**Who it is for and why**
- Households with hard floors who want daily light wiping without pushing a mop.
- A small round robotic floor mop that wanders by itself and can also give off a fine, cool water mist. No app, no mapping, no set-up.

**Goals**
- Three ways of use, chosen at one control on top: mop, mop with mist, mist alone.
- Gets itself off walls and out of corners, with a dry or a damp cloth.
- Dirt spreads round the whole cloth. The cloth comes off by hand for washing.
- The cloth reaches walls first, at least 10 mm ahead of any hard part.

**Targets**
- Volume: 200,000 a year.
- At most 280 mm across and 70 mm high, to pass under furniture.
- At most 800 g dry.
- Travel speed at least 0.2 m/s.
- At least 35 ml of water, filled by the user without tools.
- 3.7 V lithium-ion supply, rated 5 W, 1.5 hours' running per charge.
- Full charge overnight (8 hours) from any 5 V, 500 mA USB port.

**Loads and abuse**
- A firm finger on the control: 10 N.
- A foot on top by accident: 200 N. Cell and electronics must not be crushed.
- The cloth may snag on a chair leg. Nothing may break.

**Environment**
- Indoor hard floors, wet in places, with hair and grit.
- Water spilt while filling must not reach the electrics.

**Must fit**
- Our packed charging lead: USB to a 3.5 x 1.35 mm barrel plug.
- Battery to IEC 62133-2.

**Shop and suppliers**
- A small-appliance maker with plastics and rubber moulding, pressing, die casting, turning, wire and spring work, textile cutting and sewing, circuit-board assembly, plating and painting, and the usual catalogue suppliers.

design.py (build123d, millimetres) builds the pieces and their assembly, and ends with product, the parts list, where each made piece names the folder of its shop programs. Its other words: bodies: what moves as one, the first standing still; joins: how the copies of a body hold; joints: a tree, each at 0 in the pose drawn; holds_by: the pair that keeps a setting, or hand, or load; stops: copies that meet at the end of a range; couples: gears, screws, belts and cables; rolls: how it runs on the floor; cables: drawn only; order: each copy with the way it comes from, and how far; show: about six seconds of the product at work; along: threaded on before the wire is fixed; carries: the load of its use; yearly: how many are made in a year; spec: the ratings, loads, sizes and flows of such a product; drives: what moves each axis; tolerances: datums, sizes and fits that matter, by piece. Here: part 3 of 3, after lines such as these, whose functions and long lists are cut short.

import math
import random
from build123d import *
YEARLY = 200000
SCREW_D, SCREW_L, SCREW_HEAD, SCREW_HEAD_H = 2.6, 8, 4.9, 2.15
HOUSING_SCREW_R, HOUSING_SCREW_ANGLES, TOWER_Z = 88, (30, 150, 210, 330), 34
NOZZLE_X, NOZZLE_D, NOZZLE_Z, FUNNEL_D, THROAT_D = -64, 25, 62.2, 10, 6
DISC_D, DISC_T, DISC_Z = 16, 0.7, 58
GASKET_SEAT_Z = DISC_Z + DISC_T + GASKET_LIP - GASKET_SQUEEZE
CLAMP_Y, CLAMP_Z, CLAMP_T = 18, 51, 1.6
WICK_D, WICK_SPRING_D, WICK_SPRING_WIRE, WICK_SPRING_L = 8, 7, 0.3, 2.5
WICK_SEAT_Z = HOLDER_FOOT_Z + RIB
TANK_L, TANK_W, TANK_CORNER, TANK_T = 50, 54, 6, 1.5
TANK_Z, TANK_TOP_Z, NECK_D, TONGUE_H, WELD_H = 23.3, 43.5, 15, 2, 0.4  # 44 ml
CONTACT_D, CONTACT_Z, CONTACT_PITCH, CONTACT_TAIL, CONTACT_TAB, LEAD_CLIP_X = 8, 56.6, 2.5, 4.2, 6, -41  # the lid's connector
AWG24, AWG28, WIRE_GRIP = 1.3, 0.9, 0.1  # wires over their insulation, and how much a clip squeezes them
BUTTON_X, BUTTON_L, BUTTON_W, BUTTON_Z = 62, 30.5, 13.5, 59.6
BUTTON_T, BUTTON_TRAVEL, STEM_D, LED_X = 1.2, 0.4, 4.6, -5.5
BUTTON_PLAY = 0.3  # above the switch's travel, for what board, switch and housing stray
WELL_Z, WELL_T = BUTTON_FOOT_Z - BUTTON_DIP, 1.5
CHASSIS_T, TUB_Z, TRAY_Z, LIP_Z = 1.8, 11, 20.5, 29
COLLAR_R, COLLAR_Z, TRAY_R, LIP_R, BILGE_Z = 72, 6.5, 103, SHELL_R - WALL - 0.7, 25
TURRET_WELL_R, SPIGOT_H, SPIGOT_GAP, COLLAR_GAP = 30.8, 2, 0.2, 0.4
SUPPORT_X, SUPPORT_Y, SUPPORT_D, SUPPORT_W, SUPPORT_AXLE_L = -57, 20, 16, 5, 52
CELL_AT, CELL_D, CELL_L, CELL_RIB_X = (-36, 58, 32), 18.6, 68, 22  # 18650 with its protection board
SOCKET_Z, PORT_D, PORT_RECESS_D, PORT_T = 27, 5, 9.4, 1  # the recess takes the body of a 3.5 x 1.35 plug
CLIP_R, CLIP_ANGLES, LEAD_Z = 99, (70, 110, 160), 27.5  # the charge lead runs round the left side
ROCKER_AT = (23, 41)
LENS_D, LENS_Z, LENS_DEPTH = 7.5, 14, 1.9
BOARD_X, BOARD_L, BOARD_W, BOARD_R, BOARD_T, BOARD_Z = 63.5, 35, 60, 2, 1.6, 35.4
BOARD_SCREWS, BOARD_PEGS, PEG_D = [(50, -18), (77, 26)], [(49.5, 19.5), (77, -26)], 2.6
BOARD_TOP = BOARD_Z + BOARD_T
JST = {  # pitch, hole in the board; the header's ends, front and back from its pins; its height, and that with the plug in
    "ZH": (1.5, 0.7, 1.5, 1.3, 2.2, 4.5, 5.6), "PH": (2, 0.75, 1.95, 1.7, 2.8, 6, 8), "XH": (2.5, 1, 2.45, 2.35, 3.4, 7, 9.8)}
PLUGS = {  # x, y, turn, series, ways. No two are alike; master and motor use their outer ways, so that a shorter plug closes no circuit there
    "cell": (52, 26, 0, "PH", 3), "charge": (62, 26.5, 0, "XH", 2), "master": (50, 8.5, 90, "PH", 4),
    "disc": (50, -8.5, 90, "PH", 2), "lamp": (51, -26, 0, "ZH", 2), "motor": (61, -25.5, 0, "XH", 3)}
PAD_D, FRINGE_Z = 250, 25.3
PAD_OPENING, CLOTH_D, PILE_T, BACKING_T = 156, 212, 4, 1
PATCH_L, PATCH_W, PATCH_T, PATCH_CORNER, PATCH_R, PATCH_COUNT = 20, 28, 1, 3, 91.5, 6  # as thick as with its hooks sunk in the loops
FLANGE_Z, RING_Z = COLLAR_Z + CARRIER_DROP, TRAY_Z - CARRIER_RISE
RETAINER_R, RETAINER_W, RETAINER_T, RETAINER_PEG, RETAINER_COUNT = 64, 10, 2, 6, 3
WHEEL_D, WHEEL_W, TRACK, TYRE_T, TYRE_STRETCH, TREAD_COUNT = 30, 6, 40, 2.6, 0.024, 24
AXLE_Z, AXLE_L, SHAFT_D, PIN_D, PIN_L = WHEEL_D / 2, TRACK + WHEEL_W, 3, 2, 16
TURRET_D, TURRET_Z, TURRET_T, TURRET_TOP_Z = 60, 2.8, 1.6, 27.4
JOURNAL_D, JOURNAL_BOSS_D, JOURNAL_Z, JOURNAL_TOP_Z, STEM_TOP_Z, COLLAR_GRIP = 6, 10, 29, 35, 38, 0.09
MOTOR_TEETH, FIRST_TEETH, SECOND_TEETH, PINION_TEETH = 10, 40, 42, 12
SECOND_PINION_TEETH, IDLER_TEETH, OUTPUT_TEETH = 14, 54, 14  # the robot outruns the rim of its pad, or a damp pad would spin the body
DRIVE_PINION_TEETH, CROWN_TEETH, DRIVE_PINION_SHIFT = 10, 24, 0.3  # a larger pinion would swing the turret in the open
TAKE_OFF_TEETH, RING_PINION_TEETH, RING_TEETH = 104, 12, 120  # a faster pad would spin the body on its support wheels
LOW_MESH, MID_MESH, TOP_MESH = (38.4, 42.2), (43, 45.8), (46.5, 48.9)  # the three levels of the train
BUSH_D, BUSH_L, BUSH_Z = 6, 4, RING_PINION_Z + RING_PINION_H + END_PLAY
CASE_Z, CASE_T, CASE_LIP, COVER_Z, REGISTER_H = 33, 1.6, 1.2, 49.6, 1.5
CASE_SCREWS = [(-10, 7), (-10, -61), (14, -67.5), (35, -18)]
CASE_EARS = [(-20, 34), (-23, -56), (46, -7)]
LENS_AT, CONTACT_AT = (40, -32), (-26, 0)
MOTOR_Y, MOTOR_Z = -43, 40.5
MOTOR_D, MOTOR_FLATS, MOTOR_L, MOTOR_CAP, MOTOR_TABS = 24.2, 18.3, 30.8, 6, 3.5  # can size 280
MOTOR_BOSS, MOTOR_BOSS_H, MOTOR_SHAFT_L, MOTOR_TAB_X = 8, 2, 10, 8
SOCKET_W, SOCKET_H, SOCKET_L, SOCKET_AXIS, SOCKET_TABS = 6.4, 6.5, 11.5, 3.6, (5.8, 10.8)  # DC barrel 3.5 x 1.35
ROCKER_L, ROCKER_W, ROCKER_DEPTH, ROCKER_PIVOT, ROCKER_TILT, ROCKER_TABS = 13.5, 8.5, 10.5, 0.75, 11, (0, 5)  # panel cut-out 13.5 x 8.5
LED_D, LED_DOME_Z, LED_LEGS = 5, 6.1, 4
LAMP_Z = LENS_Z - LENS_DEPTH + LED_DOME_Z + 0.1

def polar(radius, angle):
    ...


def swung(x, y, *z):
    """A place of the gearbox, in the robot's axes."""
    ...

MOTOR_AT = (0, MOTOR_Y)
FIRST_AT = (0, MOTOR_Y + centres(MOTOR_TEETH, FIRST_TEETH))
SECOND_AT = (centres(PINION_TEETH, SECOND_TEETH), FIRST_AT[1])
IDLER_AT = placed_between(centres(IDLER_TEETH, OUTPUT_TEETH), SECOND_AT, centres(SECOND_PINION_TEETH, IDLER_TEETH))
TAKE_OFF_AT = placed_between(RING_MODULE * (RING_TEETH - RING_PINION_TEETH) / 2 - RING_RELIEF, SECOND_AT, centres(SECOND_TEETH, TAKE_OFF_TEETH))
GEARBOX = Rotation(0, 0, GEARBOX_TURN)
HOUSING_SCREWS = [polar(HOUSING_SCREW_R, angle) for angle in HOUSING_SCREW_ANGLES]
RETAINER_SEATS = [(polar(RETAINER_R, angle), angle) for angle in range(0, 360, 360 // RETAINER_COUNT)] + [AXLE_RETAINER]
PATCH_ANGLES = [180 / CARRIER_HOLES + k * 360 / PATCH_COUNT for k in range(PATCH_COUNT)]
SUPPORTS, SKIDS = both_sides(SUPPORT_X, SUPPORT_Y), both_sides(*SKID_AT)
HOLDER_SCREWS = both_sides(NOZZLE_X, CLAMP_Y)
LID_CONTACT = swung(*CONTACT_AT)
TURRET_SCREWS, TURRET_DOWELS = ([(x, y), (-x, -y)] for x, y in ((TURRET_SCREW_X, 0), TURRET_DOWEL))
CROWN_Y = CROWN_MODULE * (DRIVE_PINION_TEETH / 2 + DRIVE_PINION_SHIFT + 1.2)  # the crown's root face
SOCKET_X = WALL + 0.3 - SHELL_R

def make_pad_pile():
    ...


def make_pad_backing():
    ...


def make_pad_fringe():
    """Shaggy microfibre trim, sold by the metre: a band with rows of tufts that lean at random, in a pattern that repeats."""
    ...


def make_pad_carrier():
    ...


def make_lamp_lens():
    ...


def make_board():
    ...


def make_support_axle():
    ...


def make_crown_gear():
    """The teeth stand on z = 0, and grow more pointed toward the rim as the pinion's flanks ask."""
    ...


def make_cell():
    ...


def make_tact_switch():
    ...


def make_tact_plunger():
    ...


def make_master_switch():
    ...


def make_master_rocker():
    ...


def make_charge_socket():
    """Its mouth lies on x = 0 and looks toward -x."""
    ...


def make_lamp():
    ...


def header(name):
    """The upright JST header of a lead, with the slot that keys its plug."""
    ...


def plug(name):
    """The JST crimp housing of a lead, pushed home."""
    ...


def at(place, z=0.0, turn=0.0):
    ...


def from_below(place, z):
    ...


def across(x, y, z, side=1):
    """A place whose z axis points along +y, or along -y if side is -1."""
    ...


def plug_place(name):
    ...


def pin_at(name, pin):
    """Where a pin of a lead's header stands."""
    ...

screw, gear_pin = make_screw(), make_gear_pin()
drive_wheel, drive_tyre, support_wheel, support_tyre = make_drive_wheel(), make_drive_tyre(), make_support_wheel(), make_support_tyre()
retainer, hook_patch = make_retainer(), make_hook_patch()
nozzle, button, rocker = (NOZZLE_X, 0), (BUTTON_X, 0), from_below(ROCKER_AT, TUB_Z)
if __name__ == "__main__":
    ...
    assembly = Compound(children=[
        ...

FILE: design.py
        across(0, CROWN_Y, AXLE_Z, -1) * Rotation(0, 0, 90) * make_crown_gear(),  # Crown gear-1
        *[across(0, side * TRACK / 2, AXLE_Z, side) * drive_wheel for side in (1, -1)],  # Drive wheel
        *[across(0, side * TRACK / 2, AXLE_Z) * drive_tyre for side in (1, -1)],  # Drive tyre
        *[across(x, y, SUPPORT_D / 2) * support_wheel for x, y in SUPPORTS],  # Support wheel
        *[across(x, y, SUPPORT_D / 2) * support_tyre for x, y in SUPPORTS],  # Support tyre
        across(SUPPORT_X, -SUPPORT_AXLE_L / 2, SUPPORT_D / 2) * make_support_axle(),  # Support axle-1
        Location() * make_pad_carrier(),  # Pad carrier-1
        *[at(place, TUB_Z, angle) * retainer for place, angle in RETAINER_SEATS],  # Retainer
        *[at(polar(PATCH_R, angle), PILE_T + BACKING_T, angle) * hook_patch for angle in PATCH_ANGLES],  # Hook patch
        at((0, 0), PILE_T) * make_pad_backing(),  # Pad backing-1
        Location() * make_pad_pile(),  # Pad pile-1
        Location() * make_pad_fringe(),  # Pad fringe-1
        Location(CELL_AT, (0, 90, 0)) * make_cell(),  # Battery-1
        at((BOARD_X, 0), BOARD_Z) * make_board(),  # Main board-1
        at(button, BOARD_TOP) * make_tact_switch(),  # Tact switch-1
        at(button, BOARD_TOP) * make_tact_plunger(),  # Tact plunger-1
        plug_place("cell") * header("cell"),  # Battery header-1
        plug_place("cell") * plug("cell"),  # Battery plug-1
        plug_place("charge") * header("charge"),  # Charge header-1
        plug_place("charge") * plug("charge"),  # Charge plug-1
        plug_place("master") * header("master"),  # Master header-1
        plug_place("master") * plug("master"),  # Master plug-1
        plug_place("disc") * header("disc"),  # Disc header-1
        plug_place("disc") * plug("disc"),  # Disc plug-1
        plug_place("lamp") * header("lamp"),  # Lamp header-1
        plug_place("lamp") * plug("lamp"),  # Lamp plug-1
        plug_place("motor") * header("motor"),  # Motor header-1
        plug_place("motor") * plug("motor"),  # Motor plug-1
        at((SOCKET_X, 0), SOCKET_Z) * make_charge_socket(),  # Charge socket-1
        rocker * make_master_switch(),  # Master switch-1
        rocker * Location((0, 0, ROCKER_PIVOT), (0, -ROCKER_TILT, 0)) * make_master_rocker(),  # Master rocker-1
        GEARBOX * at(LENS_AT, LENS_Z) * make_lamp_lens(),  # Lamp lens-1
        GEARBOX * from_below(LENS_AT, LAMP_Z) * Rotation(0, 0, 90) * make_lamp(),  # Lamp-1
        *[from_below(place, TOWER_Z - CHASSIS_T) * screw for place in HOUSING_SCREWS],  # Housing screw
        *[GEARBOX * at(place, COVER_Z + CASE_T) * screw for place in CASE_SCREWS],  # Gearbox screw
        *[GEARBOX * at(place, CASE_Z + CASE_T) * screw for place in CASE_EARS],  # Drive screw
        *[from_below(place, AXLE_Z - TURRET_T) * screw for place in TURRET_SCREWS],  # Turret screw
        *[from_below(place, TUB_Z - RETAINER_T) * screw for place, _ in RETAINER_SEATS],  # Retainer screw
        *[from_below(place, CLAMP_Z) * screw for place in HOLDER_SCREWS],  # Holder screw
        *[at(place, BOARD_TOP) * screw for place in BOARD_SCREWS],  # Board screw
    ])


def copies(name, count):
    return [f"{name}-{k + 1}" for k in range(count)]


def made(folder, material, finish):
    return {"folder": folder, "material": material, "finish": finish}


def bought(name, material, finish, grams):
    return {"bought": name, "material": material, "finish": finish, "grams": grams}


def hinge(name, place, z, on="frame", axis=(0, 0, 1)):
    return {"name": name, "type": "hinge", "on": on, "moves": name, "at": [*place, z], "axis": list(axis)}


def gears(follows, drive, ratio, follower, driver):
    return {"follows": follows, "drive": drive, "ratio": ratio, "between": [follower, driver]}


def lead(d, colour, route, first, last):
    """One wire along a route, which it begins and ends in these directions."""
    points = [Vector(point) for point in route]
    ways = [first, *[((b - a).normalized() + (c - b).normalized()).normalized() for a, b, c in zip(points, points[1:], points[2:])], last]
    return {"d": d, "finish": f"{colour} rubber",
            "through": [["frame", [round(v, 2) for v in point], [round(v, 3) for v in way]] for point, way in zip(points, ways)]}


def wire(d, colour, plug_name, pin, route, last):
    """One wire: up out of a plug's pin, along the route, and on to its terminal in the direction last."""
    *_, series, _ = PLUGS[plug_name]
    return lead(d, colour, [(*pin_at(plug_name, pin), BOARD_TOP + JST[series][-1]), *route], ABOVE, last)


def under_gearbox(route):
    return [swung(*point) for point in route]


def shifted(route, by):
    return [Vector(point) + Vector(by) for point in route]


def put(names, way=None, travel=40):
    step = {"put": [names] if isinstance(names, str) else names}
    return {**step, "from": list(way), "travel": travel} if way else step


ABOVE, BELOW, LEFT, RIGHT = (0, 0, 1), (0, 0, -1), (0, 1, 0), (0, -1, 0)
WHITE, BLACK, GREY, IVORY, BLUE = "#f2f2f2 plastic", "#33302e plastic", "#b4b7ba plastic", "#ece6d4 plastic", "#1c7fe0 fabric"
POM = "acetal (POM)"
MOTOR = "small brushed DC motor 280, 3 V, 9000 rpm, with knurled shaft and 100 nF suppression capacitor"
TACT_SWITCH = "SMD tact switch 6 x 6 x 9.5, medium travel 0.4 mm, 2.5 N"
ROCKER_SWITCH = "KCD11 snap-in rocker switch, on-off, 3 A"
LEADS = "Battery", "Charge", "Master", "Disc", "Lamp", "Motor"
HEADERS, LEAD_PLUGS = ([f"{name} {half}-1" for name in LEADS] for half in ("header", "plug"))
SCREW = f"TAPPING {SCREW_D}x{SCREW_L}"
RUN_TURN = 3 * 360 * CROWN_TEETH / DRIVE_PINION_TEETH
SWING = 360

# Supply rails
#   VBUS  5 V, 0.4 A: USB lead > charge socket > resettable fuse 0.5 A > series diode and clamp > charger on the main board, which ends at 4.2 V
#   VBAT  3.7 V, 2500 mAh: protected cell with thermistor > resettable fuse 1.5 A > master switch
#   VCC   3.0 to 4.2 V, 0.8 A running, 1.35 A (5 W) rated: behind the master switch; feeds the controller and all loads
# Loads and inputs
#   motor      resettable fuse 1.1 A, MOSFET Q1 with flyback diode, pulsed to 2.3 V for 6000 rpm: 24 AWG motor lead
#              The controller holds it to 2 A by shunt R14 and stops it after 3 s there; if it doesn't, the fuse trips
#   mist disc  MOSFET Q2 and tapped inductor L1 at 108 kHz, 0.15 A: 28 AWG lead to the sprung pins on the gearbox, and from their target
#              in the lid to the disc, so that the lid lifts free; the clamp diode D8 takes the coil's pulses while the lid is off
#   lamp       controller pin through a resistor: 28 AWG lamp lead
#   button     tact switch on the board: mop, mop with mist, mist, off
# The master switch cuts all of them, but not the charger. No wire crosses a turning joint, and none is fast to the shell.
# Modes, pulses and the current limit are the controller's work; its program is no part of this design
CELL_END = Vector(CELL_AT) + Vector(CELL_L / 2, 0, 3)
MOTOR_TAB_Z = MOTOR_Z - MOTOR_L - MOTOR_TABS + 1.2
CELL_WAY = [(52, 33, 51.5), (49, 42, 47), (37, 52, 38), (14, 58, 35)]
CHARGE_WAY = [(62, 33.5, 52.3), (62.5, 43.5, 46), (62, 62, 32), *[(*polar(CLIP_R, angle), LEAD_Z) for angle in range(60, 170, 10)]]
MASTER_WAY = [(45, 10, 49.5), (37, 20, 47), (30, 35, 39)]
DISC_WAY = [(45, -6, 49), (38, 2, 47), (25, 20, 41), (0, 26, 38), (-15, 21, 38)]
LAMP_WAY = [(52, -32, 50.5), (53, -39, 43), (48, -47, 33), (38, -52, 29.5)]
cables = [
    *[wire(d, colour, "cell", pin, shifted([*CELL_WAY, CELL_END], (2 * pin - 4, 0, 0))[:2] + shifted([*CELL_WAY, CELL_END], (0, 2 * pin - 4, 0))[2:], (-1, 0, 0))
      for pin, d, colour in ((1, AWG24, "red"), (2, AWG24, "black"), (3, AWG28, "white"))],
    *[wire(AWG24, colour, "charge", pin, shifted(CHARGE_WAY[:3], (2 * pin - 3, 0, 0)) + shifted(CHARGE_WAY[3:], (0, 0, 1.4 * pin - 2.1))
           + [(SOCKET_X + tab, 11, SOCKET_Z - 1.5), (SOCKET_X + tab, 0.8, SOCKET_Z - 1.8)], RIGHT)
      for pin, colour, tab in ((1, "red", SOCKET_TABS[1]), (2, "black", SOCKET_TABS[0]))],
    *[wire(AWG24, "red", "master", pin, shifted(MASTER_WAY[:1], (0, 2.5 * side, 0)) + shifted(MASTER_WAY[1:], (0, side, 0))
           + [(ROCKER_AT[0] + tab, ROCKER_AT[1], TUB_Z + ROCKER_DEPTH + 6)], BELOW)
      for pin, side, tab in zip((1, 4), (-1, 1), ROCKER_TABS)],
    *[wire(AWG28, colour, "disc", pin, shifted(DISC_WAY, (0.7 * side, side, 0)) + [(LID_CONTACT[0], LID_CONTACT[1] + y, COVER_Z + CASE_T - CONTACT_TAIL)], ABOVE)
      for pin, side, y, colour in ((1, -1, 0, "red"), (2, 1, CONTACT_PITCH, "black"))],
    *[lead(AWG28, colour, [(LID_CONTACT[0] - CONTACT_TAB, LID_CONTACT[1] + 0.8 * side, DISC_Z), (LEAD_CLIP_X + 8 - 0.7 * side, LID_CONTACT[1] / 2, DISC_Z)]
           + [(LEAD_CLIP_X + x, 0, DISC_Z + 0.2 + side * AWG28 / 2) for x in (2, -1, -3)]
           + [(NOZZLE_X + x, 0.6 * side, DISC_Z + 0.25) for x in (15, DISC_D / 2)], (-1, 0, 0), (-1, 0, 0))
      for side, colour in ((-1, "red"), (1, "black"))],
    *[wire(AWG28, colour, "lamp", pin, shifted(LAMP_WAY, (0.7 * side, 1.3 * side, 0))
           + under_gearbox([(LENS_AT[0] + x, LENS_AT[1] + 1.27 * side, z) for x, z in ((6, 28.5), (0, LAMP_Z + LED_LEGS))]), BELOW)
      for pin, side, colour in ((1, -1, "black"), (2, 1, "red"))],
    wire(AWG24, "red", "motor", 1, [(59, -33, 52.3), (59, -42, 44), (52, -51, 31)]
         + under_gearbox([(58, -35, 26.5), (46, -39, 26), (32, -40, 27), (23, -42, 27), (17, MOTOR_Y, 24.5),
                          (14.9, MOTOR_Y, 19.5), (14.6, MOTOR_Y, 13), (MOTOR_TAB_X + 0.2, MOTOR_Y, MOTOR_TAB_Z)]), swung(-1, 0, 0)),
    wire(AWG24, "black", "motor", 3, [(63, -33, 52.3), (61, -43, 44), (53.5, -52.5, 31)]
         + under_gearbox([(59, -37, 26.5), (46, -41, 26), (24, -43.5, 27), (14, -53, 27), (-2, -56, 27), (-13, -52, 25),
                          (-14.8, MOTOR_Y - 1, 20), (-14.6, MOTOR_Y, 13), (-MOTOR_TAB_X - 0.2, MOTOR_Y, MOTOR_TAB_Z)]), swung(1, 0, 0)),
]

product = {
    "name": "Robotic floor mop with mist nozzle",
    "yearly": YEARLY,
    "pieces": {
        "Chassis": made("chassis", "ABS", GREY),
        "Shell": made("shell", "ABS", WHITE),
        "Top panel": made("top_panel", "ABS", WHITE),
        "Button surround": made("button_surround", "ABS", "black plastic"),
        "Button": made("button", "ABS", "chrome"),
        "Button boot": made("button_boot", "silicone", "clear"),
        "Tank lid": made("tank_lid", "ABS", BLACK),
        "Lid target": bought("target for round pogo pin connector 8 mm, 2 ways, gilt", "pbt", "black plastic", 0.25),
        "Lid connector": bought("round pogo pin connector 8 mm, 2 ways, gilt, 60 V 1 A, 0.5 N a pin", "pbt", "black plastic", 0.6),
        "Nozzle ring": made("nozzle_ring", "ABS", BLACK),
        "Disc gasket": made("disc_gasket", "silicone", "white rubber"),
        "Mist disc": bought("ultrasonic piezo mesh atomiser disc 16 mm, 108 kHz, 0.6 W", "stainless steel", "blackened steel", 0.6),
        "Wick": bought("cotton humidifier wick 8 mm, cut to 29", "felt", "white fabric", 0.3),
        "Wick spring": made("wick_spring", "stainless steel 304", "stainless steel"),
        "Disc clamp": made("disc_clamp", "ABS", WHITE),
        "Wick holder": made("wick_holder", "PP", WHITE),
        "Tank": made("tank", "ABS", WHITE),
        "Tank top": made("tank_top", "ABS", WHITE),
        "Tank seal": made("tank_seal", "silicone", "grey rubber"),
        "Tank weight": made("tank_weight", "steel", "zinc steel"),
        "Gearbox case": made("gearbox_case", "ABS", "#55595e plastic"),
        "Gearbox cover": made("gearbox_cover", POM, "#55595e plastic"),
        "Motor": bought(MOTOR, "steel", "zinc steel", 41.5),
        "Motor shaft": bought(MOTOR, "steel", "steel", 0.3),
        "Motor pinion": made("motor_pinion", POM, IVORY),
        "First gear": made("first_gear", POM, IVORY),
        "Second gear": made("second_gear", POM, IVORY),
        "Idler gear": made("idler_gear", POM, IVORY),
        "Gear pin": {"bought": f"ISO2338 {PIN_D}x{PIN_L}"},
        "Output gear": made("output_gear", POM, IVORY),
        "Drive shaft": made("drive_shaft", "stainless steel 304", "stainless steel"),
        "Drive pinion": made("drive_pinion", "PA6", IVORY),
        "Take-off bush": bought(f"sintered bronze bush {SHAFT_D} x {BUSH_D} x {BUSH_L}", "sintered bronze", "bronze", 0.55),
        "Take-off shaft": made("take_off_shaft", "stainless steel 304", "stainless steel"),
        "Take-off wheel": made("take_off_wheel", POM, IVORY),
        "Clutch hub": made("clutch_hub", POM, IVORY),
        "Clutch spring": made("clutch_spring", "spring steel", "steel"),
        "Clutch washer": {"bought": "ISO7089 M3"},
        "Clutch clip": {"bought": "DIN6799 2.3"},
        "Ring pinion": made("ring_pinion", POM, IVORY),
        "Turret pan": made("turret_pan", "ABS", "#55595e plastic"),
        "Turret cap": made("turret_cap", POM, "#55595e plastic"),
        "Thrust washer": {"bought": "NYLON M6"},
        "Turret collar": made("turret_collar", POM, IVORY),
        "Axle": made("axle", "stainless steel 304", "stainless steel"),
        "Crown gear": made("crown_gear", POM, IVORY),
        "Drive wheel": made("drive_wheel", "ABS", WHITE),
        "Drive tyre": made("drive_tyre", "TPE", "black rubber"),
        "Support wheel": made("support_wheel", POM, IVORY),
        "Support tyre": made("support_tyre", "TPE", "black rubber"),
        "Support axle": made("support_axle", "stainless steel 304", "stainless steel"),
        "Pad carrier": made("pad_carrier", "ABS", WHITE),
        "Retainer": made("retainer", POM, IVORY),
        "Hook patch": made("hook_patch", "fabric", "black fabric"),
        "Pad backing": made("pad_backing", "fabric", "white fabric"),
        "Pad pile": made("pad_pile", "fabric", BLUE),
        "Pad fringe": bought("shaggy microfibre mop fringe trim 25 mm, sold by the metre", "fabric", BLUE, 40),
        "Battery": bought("18650 lithium-ion cell 3.7 V 2.5 Ah with protection circuit, 10 k thermistor and leads", "steel", "#3a76c4 plastic", 47),
        "Main board": made("main_board", "FR4", "green"),
        "Tact switch": bought(TACT_SWITCH, "pa6", "black plastic", 0.25),
        "Tact plunger": bought(TACT_SWITCH, "pom", "grey plastic", 0.06),
        "Battery header": bought("JST PH header B3B-PH-K, 3 ways, 2 A", "pa6", IVORY, 0.17),
        "Battery plug": bought("JST PH plug PHR-3 with crimp contacts, 2 A", "pa6", WHITE, 0.14),
        "Charge header": bought("JST XH header B2B-XH-A, 2 ways, 3 A", "pa6", IVORY, 0.22),
        "Charge plug": bought("JST XH plug XHP-2 with crimp contacts, 3 A", "pa6", WHITE, 0.22),
        "Master header": bought("JST PH header B4B-PH-K, 4 ways, 2 A", "pa6", IVORY, 0.22),
        "Master plug": bought("JST PH plug PHR-4 with crimp contacts, 2 A", "pa6", WHITE, 0.17),
        "Disc header": bought("JST PH header B2B-PH-K, 2 ways, 2 A", "pa6", IVORY, 0.12),
        "Disc plug": bought("JST PH plug PHR-2 with crimp contacts, 2 A", "pa6", WHITE, 0.1),
        "Lamp header": bought("JST ZH header B2B-ZR, 2 ways, 1 A", "pa6", IVORY, 0.06),
        "Lamp plug": bought("JST ZH plug ZHR-2 with crimp contacts, 1 A", "pa6", WHITE, 0.05),
        "Motor header": bought("JST XH header B3B-XH-A, 3 ways, 3 A", "pa6", IVORY, 0.3),
        "Motor plug": bought("JST XH plug XHP-3 with crimp contacts, 3 A", "pa6", WHITE, 0.28),
        "Charge socket": bought("DC barrel socket 3.5 x 1.35, 12 V 1 A", "pbt", "black plastic", 0.57),
        "Master switch": bought(ROCKER_SWITCH, "pa66", "black plastic", 1.4),
        "Master rocker": bought(ROCKER_SWITCH, "pa66", "black plastic", 0.5),
        "Lamp lens": made("lamp_lens", "PC", "clear"),
        "Lamp": {"bought": "LED 5", "finish": "#5a6cff plastic"},
        "Holder screw": {"bought": SCREW, "material": "stainless steel 304", "finish": "stainless steel"},
        **{f"{name} screw": {"bought": SCREW, "finish": "zinc steel"} for name in ("Housing", "Gearbox", "Drive", "Turret", "Retainer", "Board")},
    },
    "bodies": {
        "frame": ["Chassis-1"],
        "turret": ["Turret pan-1", "Turret cap-1", "Thrust washer-1", "Turret collar-1", *copies("Turret screw", 2)],
        "wheel axle": ["Axle-1", "Crown gear-1", *copies("Drive wheel", 2), *copies("Drive tyre", 2)],
        "pad ring": ["Pad carrier-1", *copies("Hook patch", PATCH_COUNT), "Pad backing-1", "Pad pile-1", "Pad fringe-1"],
        "drive shaft": ["Drive shaft-1", "Drive pinion-1", "Output gear-1"],
        "idler": ["Idler gear-1"],
        "second gear": ["Second gear-1"],
        "first gear": ["First gear-1"],
        "rotor": ["Motor shaft-1", "Motor pinion-1"],
        # when the pile snags, the take-off wheel rides over the dogs and turns on its shaft
        "take-off": ["Take-off shaft-1", "Take-off wheel-1", "Clutch hub-1", "Clutch spring-1", "Clutch washer-1", "Clutch clip-1", "Ring pinion-1"],
        "left support wheel": ["Support wheel-1", "Support tyre-1"],
        "right support wheel": ["Support wheel-2", "Support tyre-2"],
        "button": ["Button-1", "Tact plunger-1"],  # the button only stands on the boot's pad, and that on the plunger
        "master switch": ["Master rocker-1"],
    },
    "joins": [
        ["Top panel-1", "Shell-1", "snap"], ["Tank lid-1", "Shell-1", "snap"], ["Tank top-1", "Tank-1", "weld"], ["Disc gasket-1", "Nozzle ring-1", "press"],
        ["Wick holder-1", "Disc clamp-1", "press"], ["Lid target-1", "Tank lid-1", "glue"], ["Lid connector-1", "Gearbox cover-1", "press"],
        ["Take-off bush-1", "Gearbox case-1", "press"], ["Motor-1", "Gearbox case-1", "press"], ["Motor pinion-1", "Motor shaft-1", "press"],
        *[[pin, "Gearbox case-1", "press"] for pin in copies("Gear pin", 3)],
        ["Output gear-1", "Drive shaft-1", "press"], ["Drive pinion-1", "Drive shaft-1", "press"],
        ["Clutch hub-1", "Take-off shaft-1", "press"], ["Ring pinion-1", "Take-off shaft-1", "press"],
        ["Turret collar-1", "Turret cap-1", "press"], ["Crown gear-1", "Axle-1", "press"],
        *[[wheel, "Axle-1", "press"] for wheel in copies("Drive wheel", 2)],
        *[[f"{kind} tyre-{k}", f"{kind} wheel-{k}", "press"] for kind in ("Drive", "Support") for k in (1, 2)],  # stretched on over a bead
        *[[patch, "Pad carrier-1", "glue"] for patch in copies("Hook patch", PATCH_COUNT)],
        *[[patch, "Pad backing-1", "rests"] for patch in copies("Hook patch", PATCH_COUNT)],  # held by hook and loop
        ["Pad pile-1", "Pad backing-1", "sew"], ["Pad fringe-1", "Pad pile-1", "sew"],
        *[[part, "Main board-1", "solder"] for part in ("Tact switch-1", *HEADERS)],
        *[[*pair, "press"] for pair in zip(LEAD_PLUGS, HEADERS)],  # friction locks
        ["Master switch-1", "Chassis-1", "snap"], ["Lamp lens-1", "Chassis-1", "press"], ["Tank weight-1", "Tank-1", "glue"],
    ],
    "joints": [
        # Bump and go is a differential: the turret swivels on the drive shaft, and the wheels turn by the difference between the two.
        # While the tyres grip, the turret keeps its heading and the robot runs; at a wall they slip, and the shaft takes the turret round.
        # The turret's two bearings lie 20 mm apart: its stem in the case, and the drive shaft, on which the stem bears, in the cover.
        hinge("drive shaft", (0, 0), STEM_TOP_Z),
        hinge("turret", (0, 0), JOURNAL_Z, "drive shaft"),  # its stem runs in the gearbox case, round the shaft
        hinge("wheel axle", (0, 0), AXLE_Z, "turret", LEFT),
        hinge("pad ring", (0, 0), FLANGE_Z),  # on a greased collar, on which it also floats between the retainers and the tray
        hinge("idler", swung(*IDLER_AT), LOW_MESH[1]),
        hinge("second gear", swung(*SECOND_AT), MID_MESH[0]),
        hinge("first gear", swung(*FIRST_AT), TOP_MESH[0]),
        hinge("rotor", swung(*MOTOR_AT), MOTOR_Z),
        hinge("take-off", swung(*TAKE_OFF_AT), CASE_Z),
        hinge("left support wheel", SUPPORTS[0], SUPPORT_D / 2, axis=LEFT),
        hinge("right support wheel", SUPPORTS[1], SUPPORT_D / 2, axis=LEFT),
        {"name": "button", "type": "slide", "on": "frame", "moves": "button", "at": [BUTTON_X, 0, WELL_Z], "axis": [0, 0, -1],
         "range": [-BUTTON_PLAY, BUTTON_TRAVEL], "holds_by": ["Tact plunger-1", "Tact switch-1"]},
        {**hinge("master switch", ROCKER_AT, TUB_Z - ROCKER_PIVOT, axis=RIGHT), "range": [0, 2 * ROCKER_TILT], "holds_by": ["Master rocker-1", "Master switch-1"]},
    ],
    "stops": [{"joint": "button", "at": -BUTTON_PLAY, "between": ["Button-1", "Button surround-1"]},
              {"joint": "button", "at": BUTTON_TRAVEL, "between": ["Tact plunger-1", "Tact switch-1"]}],  # beyond it the boot gives, until the flange lands on the shell
    "couples": [
        gears("wheel axle", "turret", DRIVE_PINION_TEETH / CROWN_TEETH, "Crown gear-1", "Drive pinion-1"),
        gears("idler", "drive shaft", -OUTPUT_TEETH / IDLER_TEETH, "Idler gear-1", "Output gear-1"),
        gears("second gear", "idler", -IDLER_TEETH / SECOND_PINION_TEETH, "Second gear-1", "Idler gear-1"),
        gears("first gear", "second gear", -SECOND_TEETH / PINION_TEETH, "First gear-1", "Second gear-1"),
        gears("rotor", "first gear", -FIRST_TEETH / MOTOR_TEETH, "Motor pinion-1", "First gear-1"),
        gears("take-off", "second gear", -SECOND_TEETH / TAKE_OFF_TEETH, "Take-off wheel-1", "Second gear-1"),
        gears("pad ring", "take-off", RING_PINION_TEETH / RING_TEETH, "Pad carrier-1", "Ring pinion-1"),
    ],
    # One motor (2 mN m at its best, 5.7 at its limit of 2 A, 6000 rpm) drives it all: 14:1 to the drive shaft, 34:1 to the wheels (0.28 m/s), 347:1 to the pad
    # The drive tyres carry 4.1 N and, at a friction of 0.8, keep the turret's heading up to a pull of 2.5 N. The pad lies on the floor with 1.25 N and,
    # at 0.6, drags with 0.7 N and 23 N mm (damp: 1.1 N and 36 N mm). The support tyres carry 1.1 N, or 1.6 with a full tank, and with the shaft's reaction hold 56 or 79 N mm.
    "drives": [{"joint": "drive shaft", "by": ["Motor-1", "Motor shaft-1"], "rated": 0.02, "peak": 0.057, "speed": 2570}],
    "rolls": {"along": [1, 0, 0], "driven_by": "wheel axle",
              "wheels": [["wheel axle", "Drive tyre-1"], ["wheel axle", "Drive tyre-2"],
                         ["left support wheel", "Support tyre-1"], ["right support wheel", "Support tyre-2"]]},
    "cables": cables,
    "carries": [{"on": ["Tank-1"], "newtons": 0.5}],

    "tolerances": {
        "Chassis": {"features": [{"at": [0, COLLAR_R, FLANGE_Z + 1], "size": [-0.3, 0.3]}, {"at": [-TURRET_WELL_R, 0, CASE_Z - 1], "size": [-0.14, 0.14]}]},
        "Pad carrier": {"features": [{"at": [COLLAR_R + COLLAR_GAP, 0, FLANGE_Z + 0.7], "size": [-0.3, 0.3]}]},
        "Gearbox case": {"features": [{"at": [SPIGOT_GAP - TURRET_WELL_R, 0, CASE_Z - 1], "size": [-0.14, 0.14]}]},
    },
    "order": [
        put("Chassis-1"),
        *[{"group": f"support wheel {k}", "steps": [put(f"Support wheel-{k}"), put(f"Support tyre-{k}", LEFT)]} for k in (1, 2)],
        {"group": "support", "steps": [put("Support axle-1"), put("@support wheel 1", LEFT), put("@support wheel 2", RIGHT)]},
        put("@support", BELOW), put("Retainer-4", BELOW), put("Retainer screw-4", BELOW),
        put(["Master switch-1", "Master rocker-1"], BELOW), put("Lamp lens-1", ABOVE), put("Lamp-1", ABOVE),
        {"group": "drive", "steps": [
            put("Drive shaft-1"), put("Drive pinion-1", BELOW), put("Turret cap-1", ABOVE), put("Thrust washer-1", ABOVE),
            {"group": "case", "steps": [
                put("Gearbox case-1"), put(copies("Gear pin", 3), ABOVE), put("Take-off bush-1", BELOW),
                put(["Motor-1", "Motor shaft-1"], BELOW), put("Motor pinion-1", ABOVE)]},
            put("@case", ABOVE, 60), put("Turret collar-1", ABOVE), put("Output gear-1", ABOVE),  # the shaft's foot is still open to the anvil
            put("Idler gear-1", ABOVE), put("Second gear-1", ABOVE), put("First gear-1", ABOVE),
            {"group": "clutch", "steps": [
                put("Take-off shaft-1"), put("Clutch hub-1", ABOVE), put("Take-off wheel-1", BELOW), put("Clutch spring-1", BELOW),
                put("Clutch washer-1", BELOW), put("Clutch clip-1", swung(-1, 0, 0), 10)]},
            put("@clutch", ABOVE), {"group": "cover", "steps": [put("Gearbox cover-1"), put("Lid connector-1", ABOVE)]},
            put("@cover", ABOVE), put(copies("Gearbox screw", 4), ABOVE), put("Ring pinion-1", BELOW)]},
        put("@drive", ABOVE, 60), put(copies("Drive screw", 3), ABOVE),
        {"group": "pan", "steps": [
            put("Turret pan-1"),
            {"group": "axle", "steps": [
                put("Axle-1"), put("Crown gear-1", LEFT), put("Drive wheel-1", LEFT), put("Drive wheel-2", RIGHT),
                put("Drive tyre-1", LEFT), put("Drive tyre-2", RIGHT)]},
            put("@axle", ABOVE)]},
        put("@pan", BELOW), put(copies("Turret screw", 2), BELOW),
        {"group": "carrier", "steps": [put("Pad carrier-1"), put(copies("Hook patch", PATCH_COUNT), BELOW)]},
        put("@carrier", BELOW), put(copies("Retainer", RETAINER_COUNT), BELOW), put(copies("Retainer screw", RETAINER_COUNT), BELOW),
        {"group": "board", "steps": [
            put("Main board-1"), put(["Tact switch-1", "Tact plunger-1"], ABOVE), put(HEADERS, ABOVE)]},
        put("@board", ABOVE), put(copies("Board screw", 2), ABOVE), put(["Battery-1", "Charge socket-1"], ABOVE),
        put(LEAD_PLUGS, ABOVE),
        {"group": "tank", "steps": [put("Tank top-1"), put("Tank seal-1", ABOVE), put("Tank-1", BELOW), put("Tank weight-1", BELOW)]},
        put("@tank", ABOVE),
        {"group": "top", "steps": [put("Shell-1"), put("Button boot-1", ABOVE), put("Button-1", ABOVE), put("Button surround-1", ABOVE), put("Top panel-1", ABOVE)]},
        put("@top", ABOVE, 50), put(copies("Housing screw", 4), BELOW),
        {"group": "lid", "steps": [
            put("Tank lid-1"), put("Nozzle ring-1", BELOW), put("Lid target-1", BELOW),
            {"group": "disc", "steps": [put("Disc gasket-1"), put("Mist disc-1", ABOVE)]}, put("@disc", BELOW),
            put("Disc clamp-1", BELOW), put(copies("Holder screw", 2), BELOW),
            {"group": "wick", "steps": [put("Wick holder-1"), put("Wick spring-1", ABOVE), put("Wick-1", ABOVE)]}, put("@wick", BELOW)]},
        put("@lid", ABOVE, 50),
        {"group": "pad", "steps": [put("Pad backing-1"), put("Pad pile-1", BELOW), put("Pad fringe-1", ABOVE)]},
        put("@pad", BELOW),
    ],
    "show": [
        {"move": {"button": BUTTON_TRAVEL}, "seconds": 0.3}, {"move": {"button": 0}, "seconds": 0.2}, {"light": True, "seconds": 0.2},
        {"move": {"drive shaft": -RUN_TURN, "turret": RUN_TURN}, "seconds": 1.8, "steady": True},
        {"move": {"drive shaft": -RUN_TURN - SWING}, "seconds": 1.5, "steady": True},
        {"move": {"drive shaft": -2 * RUN_TURN - SWING, "turret": 2 * RUN_TURN}, "seconds": 1.8, "steady": True},
    ],
    "spec": {"size": [PAD_D, PAD_D, NOZZLE_Z], "grams": 725, "volts": 3.7, "watts": 5, "run_hours": 1.5,
             "hot": {"Mist disc-1": 45, "Wick-1": 30, "Wick spring-1": 30},  # the mist is cold
             # what the gears must bear: the pile caught on a chair's leg, the tyres slipping at a wall, a firm finger
             "loads": [{"joint": "pad ring", "newton_metres": 0.12}, {"joint": "wheel axle", "newton_metres": 0.06}, {"joint": "button", "newtons": 10}],
             "flows": [{"of": "water", "bar": 0, "in": [NOZZLE_X + TANK_L / 3, 0, TANK_TOP_Z - 5], "out": [NOZZLE_X, 0, WICK_SEAT_Z + WICK_SPRING_L / 2], "bore": 2},
                       {"of": "air", "bar": 0, "in": [NOZZLE_X, 0, GASKET_SEAT_Z], "out": [NOZZLE_X, 0, NOZZLE_Z - 0.3], "bore": 5}]},
}
